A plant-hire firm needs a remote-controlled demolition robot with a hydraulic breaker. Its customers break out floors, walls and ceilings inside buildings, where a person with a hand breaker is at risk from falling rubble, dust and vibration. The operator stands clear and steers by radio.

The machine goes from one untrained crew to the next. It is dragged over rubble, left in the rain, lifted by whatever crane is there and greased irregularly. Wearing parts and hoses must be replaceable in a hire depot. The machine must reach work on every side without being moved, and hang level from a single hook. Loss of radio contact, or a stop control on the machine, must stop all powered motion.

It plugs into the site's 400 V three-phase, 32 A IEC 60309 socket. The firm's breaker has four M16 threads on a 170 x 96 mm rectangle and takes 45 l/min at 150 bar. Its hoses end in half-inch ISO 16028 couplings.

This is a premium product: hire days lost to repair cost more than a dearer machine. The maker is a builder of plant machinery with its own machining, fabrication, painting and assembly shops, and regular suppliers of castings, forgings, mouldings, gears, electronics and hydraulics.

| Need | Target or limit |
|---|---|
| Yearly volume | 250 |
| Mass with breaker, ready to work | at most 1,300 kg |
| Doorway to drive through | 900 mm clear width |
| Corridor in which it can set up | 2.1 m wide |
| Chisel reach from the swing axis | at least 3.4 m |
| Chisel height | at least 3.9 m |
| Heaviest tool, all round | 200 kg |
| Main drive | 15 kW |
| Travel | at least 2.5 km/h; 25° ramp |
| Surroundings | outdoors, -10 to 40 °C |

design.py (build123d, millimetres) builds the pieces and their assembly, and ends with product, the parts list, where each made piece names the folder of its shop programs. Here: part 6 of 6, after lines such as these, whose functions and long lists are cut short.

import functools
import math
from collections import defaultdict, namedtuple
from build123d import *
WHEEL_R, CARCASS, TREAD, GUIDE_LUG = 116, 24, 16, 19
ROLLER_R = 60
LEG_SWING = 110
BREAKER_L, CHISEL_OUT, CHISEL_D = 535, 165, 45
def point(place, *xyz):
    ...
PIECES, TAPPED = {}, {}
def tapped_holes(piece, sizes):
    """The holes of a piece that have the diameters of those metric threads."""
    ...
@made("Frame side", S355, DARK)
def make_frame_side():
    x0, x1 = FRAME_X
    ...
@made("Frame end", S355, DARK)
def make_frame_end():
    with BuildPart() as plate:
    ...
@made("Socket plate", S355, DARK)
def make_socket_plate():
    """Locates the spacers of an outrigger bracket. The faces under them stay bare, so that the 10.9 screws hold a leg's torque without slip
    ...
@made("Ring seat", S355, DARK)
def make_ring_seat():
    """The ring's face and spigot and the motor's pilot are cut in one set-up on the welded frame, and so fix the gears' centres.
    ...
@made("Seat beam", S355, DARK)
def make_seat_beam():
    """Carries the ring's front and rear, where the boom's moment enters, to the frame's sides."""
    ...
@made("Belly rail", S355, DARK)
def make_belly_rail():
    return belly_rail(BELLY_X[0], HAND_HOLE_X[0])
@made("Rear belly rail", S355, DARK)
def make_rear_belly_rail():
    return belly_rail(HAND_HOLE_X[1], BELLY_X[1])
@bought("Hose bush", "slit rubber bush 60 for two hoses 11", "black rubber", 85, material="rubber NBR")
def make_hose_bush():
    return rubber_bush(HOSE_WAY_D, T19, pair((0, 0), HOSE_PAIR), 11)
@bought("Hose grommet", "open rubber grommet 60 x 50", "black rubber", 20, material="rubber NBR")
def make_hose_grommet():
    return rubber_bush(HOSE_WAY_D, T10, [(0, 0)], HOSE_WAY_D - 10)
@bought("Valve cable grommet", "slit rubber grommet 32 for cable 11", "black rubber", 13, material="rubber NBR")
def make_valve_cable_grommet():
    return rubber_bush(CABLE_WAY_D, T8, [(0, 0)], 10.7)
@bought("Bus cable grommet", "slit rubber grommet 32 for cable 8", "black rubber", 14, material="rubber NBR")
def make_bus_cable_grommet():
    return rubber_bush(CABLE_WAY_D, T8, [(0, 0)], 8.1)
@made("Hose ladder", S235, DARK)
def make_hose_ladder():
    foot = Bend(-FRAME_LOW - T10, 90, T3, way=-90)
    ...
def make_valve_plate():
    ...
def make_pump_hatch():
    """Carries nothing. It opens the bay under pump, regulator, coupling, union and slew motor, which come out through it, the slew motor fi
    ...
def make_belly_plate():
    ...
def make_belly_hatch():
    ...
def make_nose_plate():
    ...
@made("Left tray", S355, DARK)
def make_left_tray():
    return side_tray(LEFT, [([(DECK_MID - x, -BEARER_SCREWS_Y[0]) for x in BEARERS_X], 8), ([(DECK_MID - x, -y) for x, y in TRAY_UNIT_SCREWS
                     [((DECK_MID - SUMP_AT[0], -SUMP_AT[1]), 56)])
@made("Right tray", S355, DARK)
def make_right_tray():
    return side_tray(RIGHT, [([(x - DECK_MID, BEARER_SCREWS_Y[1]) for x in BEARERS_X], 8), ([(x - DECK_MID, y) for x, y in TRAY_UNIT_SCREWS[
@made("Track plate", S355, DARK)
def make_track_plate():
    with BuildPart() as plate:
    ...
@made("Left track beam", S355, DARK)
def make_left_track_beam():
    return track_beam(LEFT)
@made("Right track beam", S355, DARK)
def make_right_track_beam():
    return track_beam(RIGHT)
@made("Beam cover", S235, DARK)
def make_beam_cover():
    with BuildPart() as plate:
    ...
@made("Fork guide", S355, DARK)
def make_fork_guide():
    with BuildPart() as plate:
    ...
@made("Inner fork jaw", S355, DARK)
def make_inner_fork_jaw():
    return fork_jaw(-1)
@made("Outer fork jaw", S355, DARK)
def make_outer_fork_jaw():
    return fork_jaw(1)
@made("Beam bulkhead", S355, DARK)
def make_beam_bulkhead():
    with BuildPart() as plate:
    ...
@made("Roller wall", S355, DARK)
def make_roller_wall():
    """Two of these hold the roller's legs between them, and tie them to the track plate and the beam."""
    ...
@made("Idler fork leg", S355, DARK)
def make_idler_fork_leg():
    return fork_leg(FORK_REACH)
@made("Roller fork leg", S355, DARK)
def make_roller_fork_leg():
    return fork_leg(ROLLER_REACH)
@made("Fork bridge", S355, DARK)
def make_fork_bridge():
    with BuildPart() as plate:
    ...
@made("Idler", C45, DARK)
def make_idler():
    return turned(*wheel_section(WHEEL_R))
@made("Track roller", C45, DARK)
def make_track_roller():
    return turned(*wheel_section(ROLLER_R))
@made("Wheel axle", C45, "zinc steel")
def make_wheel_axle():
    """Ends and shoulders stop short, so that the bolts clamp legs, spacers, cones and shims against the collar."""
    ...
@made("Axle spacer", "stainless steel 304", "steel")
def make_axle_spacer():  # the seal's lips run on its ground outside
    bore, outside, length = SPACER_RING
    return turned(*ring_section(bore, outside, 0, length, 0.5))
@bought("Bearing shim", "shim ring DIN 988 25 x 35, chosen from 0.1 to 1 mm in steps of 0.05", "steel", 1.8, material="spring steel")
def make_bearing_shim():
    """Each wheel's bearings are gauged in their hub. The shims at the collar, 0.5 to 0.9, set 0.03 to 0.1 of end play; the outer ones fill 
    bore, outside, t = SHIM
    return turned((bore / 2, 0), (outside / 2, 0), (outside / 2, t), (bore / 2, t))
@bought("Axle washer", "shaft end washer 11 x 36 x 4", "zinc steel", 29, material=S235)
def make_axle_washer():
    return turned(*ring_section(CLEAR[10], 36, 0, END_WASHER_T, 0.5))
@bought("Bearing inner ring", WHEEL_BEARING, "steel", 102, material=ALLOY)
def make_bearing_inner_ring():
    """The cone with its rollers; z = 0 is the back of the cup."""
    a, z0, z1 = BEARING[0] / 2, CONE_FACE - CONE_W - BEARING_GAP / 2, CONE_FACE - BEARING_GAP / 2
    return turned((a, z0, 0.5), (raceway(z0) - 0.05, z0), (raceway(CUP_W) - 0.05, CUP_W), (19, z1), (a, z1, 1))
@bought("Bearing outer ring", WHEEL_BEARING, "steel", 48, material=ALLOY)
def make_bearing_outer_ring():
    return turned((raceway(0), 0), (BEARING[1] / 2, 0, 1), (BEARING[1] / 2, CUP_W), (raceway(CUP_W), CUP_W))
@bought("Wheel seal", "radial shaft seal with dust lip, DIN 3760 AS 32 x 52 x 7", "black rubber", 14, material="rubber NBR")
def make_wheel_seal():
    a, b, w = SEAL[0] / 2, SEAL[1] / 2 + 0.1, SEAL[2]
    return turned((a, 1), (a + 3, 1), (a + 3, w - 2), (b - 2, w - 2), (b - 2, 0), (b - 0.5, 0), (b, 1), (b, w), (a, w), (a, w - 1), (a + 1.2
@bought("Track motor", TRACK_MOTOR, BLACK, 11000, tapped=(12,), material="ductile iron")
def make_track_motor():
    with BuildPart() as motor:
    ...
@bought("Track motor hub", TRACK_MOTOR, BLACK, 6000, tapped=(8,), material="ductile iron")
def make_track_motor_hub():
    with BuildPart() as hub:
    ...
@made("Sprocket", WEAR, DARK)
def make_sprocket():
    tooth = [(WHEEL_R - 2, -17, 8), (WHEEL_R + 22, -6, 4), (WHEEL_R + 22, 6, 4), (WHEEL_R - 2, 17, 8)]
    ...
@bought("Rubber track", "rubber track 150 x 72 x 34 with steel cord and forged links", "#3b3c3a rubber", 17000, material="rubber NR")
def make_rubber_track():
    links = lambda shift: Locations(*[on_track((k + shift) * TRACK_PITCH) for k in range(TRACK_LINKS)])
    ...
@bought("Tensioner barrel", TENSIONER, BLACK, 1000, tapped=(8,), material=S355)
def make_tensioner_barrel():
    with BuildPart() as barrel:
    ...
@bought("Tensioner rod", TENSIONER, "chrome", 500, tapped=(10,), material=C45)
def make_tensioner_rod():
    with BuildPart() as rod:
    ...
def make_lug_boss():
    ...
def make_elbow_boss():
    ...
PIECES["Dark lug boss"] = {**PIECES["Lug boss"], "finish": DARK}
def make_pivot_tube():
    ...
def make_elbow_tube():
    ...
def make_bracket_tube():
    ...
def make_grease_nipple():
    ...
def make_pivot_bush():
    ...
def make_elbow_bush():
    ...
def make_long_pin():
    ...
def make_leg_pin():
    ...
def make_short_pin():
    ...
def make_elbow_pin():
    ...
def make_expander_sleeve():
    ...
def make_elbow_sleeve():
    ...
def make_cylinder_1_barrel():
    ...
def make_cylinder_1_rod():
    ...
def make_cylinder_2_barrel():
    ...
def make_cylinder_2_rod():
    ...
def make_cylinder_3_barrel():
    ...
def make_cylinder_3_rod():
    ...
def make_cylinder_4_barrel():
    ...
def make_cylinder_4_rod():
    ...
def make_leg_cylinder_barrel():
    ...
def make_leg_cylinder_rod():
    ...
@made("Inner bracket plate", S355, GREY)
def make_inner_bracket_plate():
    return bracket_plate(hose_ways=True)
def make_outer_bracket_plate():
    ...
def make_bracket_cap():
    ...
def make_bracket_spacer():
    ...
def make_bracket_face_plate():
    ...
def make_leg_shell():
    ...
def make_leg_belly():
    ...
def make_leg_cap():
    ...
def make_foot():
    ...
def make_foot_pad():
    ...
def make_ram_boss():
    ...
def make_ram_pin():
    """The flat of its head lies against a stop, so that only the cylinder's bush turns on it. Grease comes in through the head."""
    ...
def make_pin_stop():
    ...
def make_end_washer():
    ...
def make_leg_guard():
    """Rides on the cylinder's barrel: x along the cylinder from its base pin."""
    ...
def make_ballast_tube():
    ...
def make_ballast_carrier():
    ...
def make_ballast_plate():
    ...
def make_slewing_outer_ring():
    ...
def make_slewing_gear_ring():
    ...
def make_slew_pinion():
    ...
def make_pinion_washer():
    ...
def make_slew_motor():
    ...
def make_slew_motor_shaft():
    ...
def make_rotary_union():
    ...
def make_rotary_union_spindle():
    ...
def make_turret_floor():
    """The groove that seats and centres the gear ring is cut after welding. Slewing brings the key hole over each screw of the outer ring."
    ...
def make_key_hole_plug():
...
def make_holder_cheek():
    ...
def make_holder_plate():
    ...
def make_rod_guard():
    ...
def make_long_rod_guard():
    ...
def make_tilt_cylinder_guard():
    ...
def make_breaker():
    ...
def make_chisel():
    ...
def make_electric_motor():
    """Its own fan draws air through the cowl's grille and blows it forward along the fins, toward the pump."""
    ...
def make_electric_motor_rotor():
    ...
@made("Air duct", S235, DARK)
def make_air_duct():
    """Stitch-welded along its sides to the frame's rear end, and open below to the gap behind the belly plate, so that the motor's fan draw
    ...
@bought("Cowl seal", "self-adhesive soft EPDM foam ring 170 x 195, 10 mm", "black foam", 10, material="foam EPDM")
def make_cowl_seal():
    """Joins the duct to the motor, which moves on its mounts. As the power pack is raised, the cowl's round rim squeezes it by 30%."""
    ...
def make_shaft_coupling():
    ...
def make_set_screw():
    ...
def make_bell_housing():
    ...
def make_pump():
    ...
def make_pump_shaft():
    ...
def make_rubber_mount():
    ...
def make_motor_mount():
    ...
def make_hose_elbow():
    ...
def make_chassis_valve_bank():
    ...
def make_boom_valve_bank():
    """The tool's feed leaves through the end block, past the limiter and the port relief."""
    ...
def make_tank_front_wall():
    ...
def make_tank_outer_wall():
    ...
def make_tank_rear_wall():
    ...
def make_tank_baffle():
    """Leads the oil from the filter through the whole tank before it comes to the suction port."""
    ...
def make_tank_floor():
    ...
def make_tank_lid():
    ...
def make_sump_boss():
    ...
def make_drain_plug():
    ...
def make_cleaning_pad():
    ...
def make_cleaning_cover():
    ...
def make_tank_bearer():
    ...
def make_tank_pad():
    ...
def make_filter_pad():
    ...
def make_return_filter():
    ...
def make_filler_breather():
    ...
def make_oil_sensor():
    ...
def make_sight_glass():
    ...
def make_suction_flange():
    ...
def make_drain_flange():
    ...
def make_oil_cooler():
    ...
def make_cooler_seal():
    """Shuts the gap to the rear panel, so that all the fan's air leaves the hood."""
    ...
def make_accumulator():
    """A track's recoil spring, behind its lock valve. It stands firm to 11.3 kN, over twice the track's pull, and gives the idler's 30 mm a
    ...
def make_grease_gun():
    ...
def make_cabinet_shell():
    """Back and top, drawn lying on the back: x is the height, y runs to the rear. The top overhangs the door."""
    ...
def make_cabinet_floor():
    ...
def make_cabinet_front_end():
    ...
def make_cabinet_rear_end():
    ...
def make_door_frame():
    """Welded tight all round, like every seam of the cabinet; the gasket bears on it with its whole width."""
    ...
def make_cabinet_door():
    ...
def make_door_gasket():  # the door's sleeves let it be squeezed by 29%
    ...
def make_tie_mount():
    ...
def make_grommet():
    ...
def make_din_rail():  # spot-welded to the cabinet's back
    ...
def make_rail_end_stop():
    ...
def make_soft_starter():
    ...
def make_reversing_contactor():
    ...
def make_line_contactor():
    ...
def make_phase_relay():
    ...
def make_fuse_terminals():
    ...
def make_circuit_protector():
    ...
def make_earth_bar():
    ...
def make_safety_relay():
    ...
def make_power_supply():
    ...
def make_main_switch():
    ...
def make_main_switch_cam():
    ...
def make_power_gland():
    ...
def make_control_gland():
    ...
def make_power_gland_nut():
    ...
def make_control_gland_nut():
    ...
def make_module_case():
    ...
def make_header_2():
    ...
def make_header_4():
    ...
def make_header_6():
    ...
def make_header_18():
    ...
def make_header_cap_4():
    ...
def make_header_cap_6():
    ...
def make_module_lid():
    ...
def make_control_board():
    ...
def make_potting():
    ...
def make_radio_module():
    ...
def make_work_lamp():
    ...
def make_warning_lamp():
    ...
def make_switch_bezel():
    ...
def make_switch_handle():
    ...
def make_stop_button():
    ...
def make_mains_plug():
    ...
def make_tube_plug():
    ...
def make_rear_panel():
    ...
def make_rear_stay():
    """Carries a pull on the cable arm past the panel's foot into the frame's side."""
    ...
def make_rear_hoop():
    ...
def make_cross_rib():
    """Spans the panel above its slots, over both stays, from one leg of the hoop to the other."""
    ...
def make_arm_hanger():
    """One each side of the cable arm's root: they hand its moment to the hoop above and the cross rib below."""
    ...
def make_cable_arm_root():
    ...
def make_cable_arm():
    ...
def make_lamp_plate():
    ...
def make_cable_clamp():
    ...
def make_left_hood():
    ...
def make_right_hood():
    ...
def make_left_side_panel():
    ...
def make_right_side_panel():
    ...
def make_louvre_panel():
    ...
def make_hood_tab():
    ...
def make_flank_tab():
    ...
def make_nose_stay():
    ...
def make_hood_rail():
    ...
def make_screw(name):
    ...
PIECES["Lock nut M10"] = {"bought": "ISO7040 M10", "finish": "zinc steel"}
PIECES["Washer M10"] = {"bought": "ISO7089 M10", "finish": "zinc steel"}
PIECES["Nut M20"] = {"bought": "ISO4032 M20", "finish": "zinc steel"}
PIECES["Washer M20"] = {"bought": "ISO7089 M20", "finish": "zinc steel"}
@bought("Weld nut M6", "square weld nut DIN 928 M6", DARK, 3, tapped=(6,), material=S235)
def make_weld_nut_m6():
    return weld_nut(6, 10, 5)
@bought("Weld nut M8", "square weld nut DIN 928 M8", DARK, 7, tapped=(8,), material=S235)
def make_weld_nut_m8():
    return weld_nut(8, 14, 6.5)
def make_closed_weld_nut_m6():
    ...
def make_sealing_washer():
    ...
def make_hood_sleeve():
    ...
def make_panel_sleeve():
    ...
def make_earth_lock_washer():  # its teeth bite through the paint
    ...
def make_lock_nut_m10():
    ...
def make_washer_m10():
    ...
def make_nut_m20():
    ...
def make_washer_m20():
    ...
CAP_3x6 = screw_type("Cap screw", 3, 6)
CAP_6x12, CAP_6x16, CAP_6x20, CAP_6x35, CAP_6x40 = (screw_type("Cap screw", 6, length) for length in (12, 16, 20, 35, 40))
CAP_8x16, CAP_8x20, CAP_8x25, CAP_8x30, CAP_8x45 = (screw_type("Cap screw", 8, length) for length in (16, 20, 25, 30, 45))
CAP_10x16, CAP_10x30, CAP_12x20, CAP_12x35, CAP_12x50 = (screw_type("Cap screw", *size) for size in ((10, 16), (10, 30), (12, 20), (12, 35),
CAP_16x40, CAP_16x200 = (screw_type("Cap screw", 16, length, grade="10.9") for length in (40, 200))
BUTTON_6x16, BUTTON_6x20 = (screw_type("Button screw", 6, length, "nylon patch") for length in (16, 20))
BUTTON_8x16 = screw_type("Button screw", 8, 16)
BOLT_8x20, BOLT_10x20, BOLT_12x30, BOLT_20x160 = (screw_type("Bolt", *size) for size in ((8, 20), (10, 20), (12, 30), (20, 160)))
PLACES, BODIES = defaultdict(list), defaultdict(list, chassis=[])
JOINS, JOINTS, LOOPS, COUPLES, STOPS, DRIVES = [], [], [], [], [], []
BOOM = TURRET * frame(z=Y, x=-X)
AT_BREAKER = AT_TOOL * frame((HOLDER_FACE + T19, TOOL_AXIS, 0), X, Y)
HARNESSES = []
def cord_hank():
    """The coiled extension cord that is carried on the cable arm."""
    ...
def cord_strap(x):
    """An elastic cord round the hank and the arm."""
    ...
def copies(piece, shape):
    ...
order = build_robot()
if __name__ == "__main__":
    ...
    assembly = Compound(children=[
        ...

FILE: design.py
        *copies("Bracket spacer", make_bracket_spacer()),  # Bracket spacer
        *copies("Bracket tube", make_bracket_tube()),  # Bracket tube
        *copies("Outer bracket plate", make_outer_bracket_plate()),  # Outer bracket plate
        *copies("Bracket cap", make_bracket_cap()),  # Bracket cap
        *copies("Pivot bush", make_pivot_bush()),  # Pivot bush
        *copies("Grease nipple", make_grease_nipple()),  # Grease nipple
        *copies("Leg shell", make_leg_shell()),  # Leg shell
        *copies("Dark lug boss", make_lug_boss()),  # Dark lug boss
        *copies("Ram boss", make_ram_boss()),  # Ram boss
        *copies("Leg belly", make_leg_belly()),  # Leg belly
        *copies("Leg cap", make_leg_cap()),  # Leg cap
        *copies("Foot", make_foot()),  # Foot
        *copies("Foot pad", make_foot_pad()),  # Foot pad
        *copies("Leg cylinder barrel", make_leg_cylinder_barrel()),  # Leg cylinder barrel
        *copies("Leg cylinder rod", make_leg_cylinder_rod()),  # Leg cylinder rod
        *copies("Ram pin", make_ram_pin()),  # Ram pin
        *copies("Pin stop", make_pin_stop()),  # Pin stop
        *copies("End washer", make_end_washer()),  # End washer
        *copies("Leg pin", make_leg_pin()),  # Leg pin
        *copies("Expander sleeve", make_expander_sleeve()),  # Expander sleeve
        *copies("Leg guard", make_leg_guard()),  # Leg guard
        *copies("Bracket face plate", make_bracket_face_plate()),  # Bracket face plate
        *copies("Rotary union", make_rotary_union()),  # Rotary union
        *copies("Rotary union spindle", make_rotary_union_spindle()),  # Rotary union spindle
        *copies("Slew motor", make_slew_motor()),  # Slew motor
        *copies("Slew motor shaft", make_slew_motor_shaft()),  # Slew motor shaft
        *copies("Slew pinion", make_slew_pinion()),  # Slew pinion
        *copies("Pinion washer", make_pinion_washer()),  # Pinion washer
        *copies("Slewing outer ring", make_slewing_outer_ring()),  # Slewing outer ring
        *copies("Slewing gear ring", make_slewing_gear_ring()),  # Slewing gear ring
        *copies("Electric motor", make_electric_motor()),  # Electric motor
        *copies("Electric motor rotor", make_electric_motor_rotor()),  # Electric motor rotor
        *copies("Shaft coupling", make_shaft_coupling()),  # Shaft coupling
        *copies("Set screw", make_set_screw()),  # Set screw
        *copies("Bell housing", make_bell_housing()),  # Bell housing
        *copies("Pump", make_pump()),  # Pump
        *copies("Pump shaft", make_pump_shaft()),  # Pump shaft
        *copies("Rubber mount", make_rubber_mount()),  # Rubber mount
        *copies("Motor mount", make_motor_mount()),  # Motor mount
        *copies("Washer M10", make_washer_m10()),  # Washer M10
        *copies("Lock nut M10", make_lock_nut_m10()),  # Lock nut M10
        *copies("Belly plate", make_belly_plate()),  # Belly plate
        *copies("Belly hatch", make_belly_hatch()),  # Belly hatch
        *copies("Valve plate", make_valve_plate()),  # Valve plate
        *copies("Pump hatch", make_pump_hatch()),  # Pump hatch
        *copies("Chassis valve bank", make_chassis_valve_bank()),  # Chassis valve bank
        *copies("Hose elbow", make_hose_elbow()),  # Hose elbow
        *copies("Tank lid", make_tank_lid()),  # Tank lid
        *copies("Tank floor", make_tank_floor()),  # Tank floor
        *copies("Tank front wall", make_tank_front_wall()),  # Tank front wall
        *copies("Tank outer wall", make_tank_outer_wall()),  # Tank outer wall
        *copies("Tank rear wall", make_tank_rear_wall()),  # Tank rear wall
        *copies("Tank baffle", make_tank_baffle()),  # Tank baffle
        *copies("Tank bearer", make_tank_bearer()),  # Tank bearer
        *copies("Sump boss", make_sump_boss()),  # Sump boss
        *copies("Drain plug", make_drain_plug()),  # Drain plug
        *copies("Cleaning pad", make_cleaning_pad()),  # Cleaning pad
        *copies("Cleaning cover", make_cleaning_cover()),  # Cleaning cover
        *copies("Filter pad", make_filter_pad()),  # Filter pad
        *copies("Tank pad", make_tank_pad()),  # Tank pad
        *copies("Return filter", make_return_filter()),  # Return filter
        *copies("Filler breather", make_filler_breather()),  # Filler breather
        *copies("Oil sensor", make_oil_sensor()),  # Oil sensor
        *copies("Sight glass", make_sight_glass()),  # Sight glass
        *copies("Suction flange", make_suction_flange()),  # Suction flange
        *copies("Drain flange", make_drain_flange()),  # Drain flange
        *copies("Cabinet shell", make_cabinet_shell()),  # Cabinet shell
        *copies("Cabinet floor", make_cabinet_floor()),  # Cabinet floor
        *copies("Cabinet front end", make_cabinet_front_end()),  # Cabinet front end
        *copies("Cabinet rear end", make_cabinet_rear_end()),  # Cabinet rear end
        *copies("Door frame", make_door_frame()),  # Door frame
        *copies("Closed weld nut M6", make_closed_weld_nut_m6()),  # Closed weld nut M6
        *copies("Sealing washer", make_sealing_washer()),  # Sealing washer
        *copies("DIN rail", make_din_rail()),  # DIN rail
        *copies("Rail end stop", make_rail_end_stop()),  # Rail end stop
        *copies("Tie mount", make_tie_mount()),  # Tie mount
        *copies("Line contactor", make_line_contactor()),  # Line contactor
        *copies("Circuit protector", make_circuit_protector()),  # Circuit protector
        *copies("Grommet", make_grommet()),  # Grommet
        *copies("Safety relay", make_safety_relay()),  # Safety relay
        *copies("Soft starter", make_soft_starter()),  # Soft starter
        *copies("Phase relay", make_phase_relay()),  # Phase relay
        *copies("Reversing contactor", make_reversing_contactor()),  # Reversing contactor
        *copies("Fuse terminals", make_fuse_terminals()),  # Fuse terminals
        *copies("Earth bar", make_earth_bar()),  # Earth bar
        *copies("Power supply", make_power_supply()),  # Power supply
        *copies("Main switch", make_main_switch()),  # Main switch
        *copies("Main switch cam", make_main_switch_cam()),  # Main switch cam
        *copies("Power gland", make_power_gland()),  # Power gland
        *copies("Power gland nut", make_power_gland_nut()),  # Power gland nut
        *copies("Control gland", make_control_gland()),  # Control gland
        *copies("Control gland nut", make_control_gland_nut()),  # Control gland nut
        *copies("Earth lock washer", make_earth_lock_washer()),  # Earth lock washer
        *copies("Module case", make_module_case()),  # Module case
        *copies("Control board", make_control_board()),  # Control board
        *copies("Header 2-way", make_header_2()),  # Header 2-way
        *copies("Header 4-way", make_header_4()),  # Header 4-way
        *copies("Header 6-way", make_header_6()),  # Header 6-way
        *copies("Header 18-way", make_header_18()),  # Header 18-way
        *copies("Header cap 4-way", make_header_cap_4()),  # Header cap 4-way
        *copies("Header cap 6-way", make_header_cap_6()),  # Header cap 6-way
        *copies("Potting", make_potting()),  # Potting
        *copies("Module lid", make_module_lid()),  # Module lid
        *copies("Radio module", make_radio_module()),  # Radio module
        *copies("Accumulator", make_accumulator()),  # Accumulator
        *copies("Rear panel", make_rear_panel()),  # Rear panel
        *copies("Rear stay", make_rear_stay()),  # Rear stay
        *copies("Rear hoop", make_rear_hoop()),  # Rear hoop
        *copies("Tube plug", make_tube_plug()),  # Tube plug
        *copies("Hood rail", make_hood_rail()),  # Hood rail
        *copies("Hood tab", make_hood_tab()),  # Hood tab
        *copies("Flank tab", make_flank_tab()),  # Flank tab
        *copies("Nose stay", make_nose_stay()),  # Nose stay
        *copies("Cross rib", make_cross_rib()),  # Cross rib
        *copies("Arm hanger", make_arm_hanger()),  # Arm hanger
        *copies("Oil cooler", make_oil_cooler()),  # Oil cooler
        *copies("Cooler seal", make_cooler_seal()),  # Cooler seal
        *copies("Stop button", make_stop_button()),  # Stop button
        *copies("Switch bezel", make_switch_bezel()),  # Switch bezel
        *copies("Switch handle", make_switch_handle()),  # Switch handle
        *copies("Lock nut M22", make_lock_nut_m22()),  # Lock nut M22
        *copies("Cable arm root", make_cable_arm_root()),  # Cable arm root
        *copies("Cable arm", make_cable_arm()),  # Cable arm
        *copies("Lamp plate", make_lamp_plate()),  # Lamp plate
        *copies("Warning lamp", make_warning_lamp()),  # Warning lamp
        *copies("Cable clamp", make_cable_clamp()),  # Cable clamp
        *copies("Mains plug", make_mains_plug()),  # Mains plug
        *copies("Ballast tube", make_ballast_tube()),  # Ballast tube
        *copies("Ballast carrier", make_ballast_carrier()),  # Ballast carrier
        *copies("Turret floor", make_turret_floor()),  # Turret floor
        *copies("Key hole plug", make_key_hole_plug()),  # Key hole plug
        *copies("Turret cheek", make_turret_cheek()),  # Turret cheek
        *copies("Hose clamp", make_hose_clamp()),  # Hose clamp
        *copies("Arm one side", make_arm_one_side()),  # Arm one side
        *copies("Pivot tube", make_pivot_tube()),  # Pivot tube
        *copies("Arm one web", make_arm_one_web()),  # Arm one web
        *copies("Arm one front", make_arm_one_front()),  # Arm one front
        *copies("Lug boss", make_lug_boss()),  # Lug boss
        *copies("Clamp pad", make_clamp_pad()),  # Clamp pad
        *copies("Long pin", make_long_pin()),  # Long pin
        *copies("Cylinder 1 barrel", make_cylinder_1_barrel()),  # Cylinder 1 barrel
        *copies("Cylinder 1 rod", make_cylinder_1_rod()),  # Cylinder 1 rod
        *copies("Short pin", make_short_pin()),  # Short pin
        *copies("Arm two side", make_arm_two_side()),  # Arm two side
        *copies("Arm two top", make_arm_two_top()),  # Arm two top
        *copies("Arm two belly", make_arm_two_belly()),  # Arm two belly
        *copies("Arm two doubler", make_arm_two_doubler()),  # Arm two doubler
        *copies("Elbow stop", make_elbow_stop()),  # Elbow stop
        *copies("Elbow tube", make_elbow_tube()),  # Elbow tube
        *copies("Elbow bush", make_elbow_bush()),  # Elbow bush
        *copies("Elbow boss", make_elbow_boss()),  # Elbow boss
        *copies("Elbow doubler", make_elbow_doubler()),  # Elbow doubler
        *copies("Elbow pin", make_elbow_pin()),  # Elbow pin
        *copies("Elbow sleeve", make_elbow_sleeve()),  # Elbow sleeve
        *copies("Coupling bracket", make_coupling_bracket()),  # Coupling bracket
        *copies("Coupling roof", make_coupling_roof()),  # Coupling roof
        *copies("Lifting lug", make_lifting_lug()),  # Lifting lug
        *copies("Lug saddle", make_lug_saddle()),  # Lug saddle
        *copies("Cylinder 2 barrel", make_cylinder_2_barrel()),  # Cylinder 2 barrel
        *copies("Cylinder 2 rod", make_cylinder_2_rod()),  # Cylinder 2 rod
        *copies("Rod guard", make_rod_guard()),  # Rod guard
        *copies("Long rod guard", make_long_rod_guard()),  # Long rod guard
        *copies("Arm three side", make_arm_three_side()),  # Arm three side
        *copies("Arm three back", make_arm_three_back()),  # Arm three back
        *copies("Arm three belly", make_arm_three_belly()),  # Arm three belly
        *copies("Cylinder 3 barrel", make_cylinder_3_barrel()),  # Cylinder 3 barrel
        *copies("Cylinder 3 rod", make_cylinder_3_rod()),  # Cylinder 3 rod
        *copies("Tool coupling", make_tool_coupling()),  # Tool coupling
        *copies("Bulkhead union", make_bulkhead_union()),  # Bulkhead union
        *copies("Lock nut M16", make_lock_nut_m16()),  # Lock nut M16
        *copies("Holder plate", make_holder_plate()),  # Holder plate
        *copies("Holder cheek", make_holder_cheek()),  # Holder cheek
        *copies("Breaker", make_breaker()),  # Breaker
        *copies("Chisel", make_chisel()),  # Chisel
        *copies("Cylinder 4 barrel", make_cylinder_4_barrel()),  # Cylinder 4 barrel
        *copies("Cylinder 4 rod", make_cylinder_4_rod()),  # Cylinder 4 rod
        *copies("Link plate", make_link_plate()),  # Link plate
        *copies("Rocker", make_rocker()),  # Rocker
        *copies("Tilt cylinder guard", make_tilt_cylinder_guard()),  # Tilt cylinder guard
        *copies("Lower skirt", make_lower_skirt()),  # Lower skirt
        *copies("Skirt tab", make_skirt_tab()),  # Skirt tab
        *copies("Upper skirt", make_upper_skirt()),  # Upper skirt
        *copies("Skirt ledge", make_skirt_ledge()),  # Skirt ledge
        *copies("Valve stand", make_valve_stand()),  # Valve stand
        *copies("Stand gusset", make_stand_gusset()),  # Stand gusset
        *copies("Boom valve bank", make_boom_valve_bank()),  # Boom valve bank
        *copies("Left guard post", make_left_guard_post()),  # Left guard post
        *copies("Guard tube", make_guard_tube()),  # Guard tube
        *copies("Guard foot", make_guard_foot()),  # Guard foot
        *copies("Left guard roof", make_left_guard_roof()),  # Left guard roof
        *copies("Work lamp", make_work_lamp()),  # Work lamp
        *copies("Grease gun", make_grease_gun()),  # Grease gun
        *copies("Right guard post", make_right_guard_post()),  # Right guard post
        *copies("Right guard roof", make_right_guard_roof()),  # Right guard roof
        *copies("Cabinet door", make_cabinet_door()),  # Cabinet door
        *copies("Door gasket", make_door_gasket()),  # Door gasket
        *copies("Panel sleeve", make_panel_sleeve()),  # Panel sleeve
        *copies("Nose plate", make_nose_plate()),  # Nose plate
        *copies("Left hood", make_left_hood()),  # Left hood
        *copies("Hood sleeve", make_hood_sleeve()),  # Hood sleeve
        *copies("Left side panel", make_left_side_panel()),  # Left side panel
        *copies("Right hood", make_right_hood()),  # Right hood
        *copies("Right side panel", make_right_side_panel()),  # Right side panel
        *copies("Louvre panel", make_louvre_panel()),  # Louvre panel
        *copies("Ballast plate", make_ballast_plate()),  # Ballast plate
        *copies("Washer M20", make_washer_m20()),  # Washer M20
        *copies("Nut M20", make_nut_m20()),  # Nut M20
        *copies(CAP_3x6, make_screw(CAP_3x6)),  # Cap screw M3x6, thread lock
        *copies(CAP_6x12, make_screw(CAP_6x12)),  # Cap screw M6x12, thread lock
        *copies(CAP_6x16, make_screw(CAP_6x16)),  # Cap screw M6x16, thread lock
        *copies(CAP_6x20, make_screw(CAP_6x20)),  # Cap screw M6x20, thread lock
        *copies(CAP_6x35, make_screw(CAP_6x35)),  # Cap screw M6x35, thread lock
        *copies(CAP_6x40, make_screw(CAP_6x40)),  # Cap screw M6x40, thread lock
        *copies(CAP_8x16, make_screw(CAP_8x16)),  # Cap screw M8x16, thread lock
        *copies(CAP_8x20, make_screw(CAP_8x20)),  # Cap screw M8x20, thread lock
        *copies(CAP_8x25, make_screw(CAP_8x25)),  # Cap screw M8x25, thread lock
        *copies(CAP_8x30, make_screw(CAP_8x30)),  # Cap screw M8x30, thread lock
        *copies(CAP_8x45, make_screw(CAP_8x45)),  # Cap screw M8x45, thread lock
        *copies(CAP_10x16, make_screw(CAP_10x16)),  # Cap screw M10x16, thread lock
        *copies(CAP_10x30, make_screw(CAP_10x30)),  # Cap screw M10x30, thread lock
        *copies(CAP_12x20, make_screw(CAP_12x20)),  # Cap screw M12x20, thread lock
        *copies(CAP_12x35, make_screw(CAP_12x35)),  # Cap screw M12x35, thread lock
        *copies(CAP_12x50, make_screw(CAP_12x50)),  # Cap screw M12x50, thread lock
        *copies(CAP_16x40, make_screw(CAP_16x40)),  # Cap screw M16x40, thread lock
        *copies(CAP_16x200, make_screw(CAP_16x200)),  # Cap screw M16x200, thread lock
        *copies(BUTTON_6x16, make_screw(BUTTON_6x16)),  # Button screw M6x16, nylon patch
        *copies(BUTTON_6x20, make_screw(BUTTON_6x20)),  # Button screw M6x20, nylon patch
        *copies(BUTTON_8x16, make_screw(BUTTON_8x16)),  # Button screw M8x16, thread lock
        *copies(BOLT_8x20, make_screw(BOLT_8x20)),  # Bolt M8x20, thread lock
        *copies(BOLT_10x20, make_screw(BOLT_10x20)),  # Bolt M10x20, thread lock
        *copies(BOLT_12x30, make_screw(BOLT_12x30)),  # Bolt M12x30, thread lock
        *copies(BOLT_20x160, make_screw(BOLT_20x160)),  # Bolt M20x160, thread lock
    ])
    for piece, (make, sizes) in TAPPED.items():
        PIECES[piece]["threads"] = tapped_holes(make(), sizes)
    legs = lambda angle: {j["name"]: angle for j in JOINTS if j["name"].endswith("outrigger")}
    boom = lambda *angles: dict(zip(("slew", "arm one", "arm two", "arm three", "tool tilt"), angles))
    blows = [{"move": {"chisel": stroke}, "seconds": 0.12} for stroke in (25, 0) * 3]
    product = {
        "name": "Tracked demolition robot with hydraulic breaker",
        "yearly": 250,
        "pieces": {k: v for k, v in PIECES.items() if PLACES[k]},
        "bodies": BODIES,
        "joins": JOINS,
        "joints": JOINTS,
        "loops": LOOPS,
        "couples": COUPLES,
        "stops": STOPS,
        "drives": DRIVES,
        "tools": [{"on": "Chisel-1", "at": point(BOOM * AT_BREAKER, 0, 0, BREAKER_L + CHISEL_OUT), "payload_kg": 200}],
        "order": order,
        # Rail     Source                                    Volts  Amps  Feeds
        # mains    IEC 60309 plug, main switch               400    32    line contactor, reversing contactor, soft starter and pump motor; through 4 A fuses, power supply and phase relay
        # 24V      power supply                              24     8.7   the circuit protector
        # +24V     protector, 6 A                            24     4.8   both control boards; fan and lamps through their switches, which trip at 5 A
        # RADIO    +24V, self-resetting fuse 0.35 A          24     0.1   radio; SENSORS and each board's logic have such a fuse of their own
        # VALVES   protector, 4 A (ARMED), and safety relay  24     3.2   all valve coils, four at most at a time, through each board's cut-off
        # CONTROL  protector, 2 A                            24     0.7   safety relay, contactor coils, soft starter
        # Chassis board: J1 supply, J2 radio, J3 slip ring, J4 coils of tracks, outriggers, slew and track tension, J5 oil sensor, J6 fan, J7 warning lamp.
        # Turret board: J3 slip ring, J4 coils of cylinders 1 to 4 and breaker, J5 pressure sensor, J6 and J7 work lamps; J1 and J2 are capped.
        # The stop button opens both channels of the safety relay. Its three contacts drop LINE and RUN, so two contactors in series, and VALVES:
        # the pump stops, the spools centre, the load-holding valves shut and the brakes go on.
        # The relay pulls in only on the radio's start contact, and only while the mirror contacts of all contactors close its CHECK loop. It drops with the radio's hold contact.
        # RUN passes the starter's overload contact to the phase relay, which picks the contactor that turns the pump the right way; that contactor's auxiliary contact starts the ramp.
        # The site's 32 A fuses and RCD guard the cable. The earth bar feeds motor, power supply, cabinet and frame.
        # Oil: tank, pump, chassis valves, union, boom valves; back through union, cooler and filter, each of the last two with a bypass valve. The sense line runs from both valve banks to the pump.
        "harnesses": HARNESSES,
        "cables": [cord_hank(), cord_strap(215), cord_strap(275)],  # a spare cord that is lashed on and feeds nothing
        "show": [
            *blows,
            {"move": boom(0, -10, 35, 30, -20) | {"pump drive": 720}, "seconds": 1.5},
            {"move": boom(55, -40, 50, 60, -75), "seconds": 1.6},
            {"move": boom(55, -44, 38, 50, -52), "seconds": 0.8},
            *blows,
            {"move": boom(-35, 10, 35, 70, 10), "seconds": 2},
            {"move": boom(11, 20, 0, 0, -40) | legs(LEG_SWING), "seconds": 1.6},
            {"move": {"left track": 360, "right track": 360} | dict.fromkeys(("left roller", "right roller"), 360 * WHEEL_R / ROLLER_R), "seconds": 1},
            {"move": boom(0, 0, 0, 0, 0) | legs(0), "seconds": 1.6},
        ],
        "digs": ["Chisel-1"],
        "spec": {"grams": 1151000, "volts": 400, "watts": 15000, "use": "outdoor", "celsius": [-10, 40]},
    }
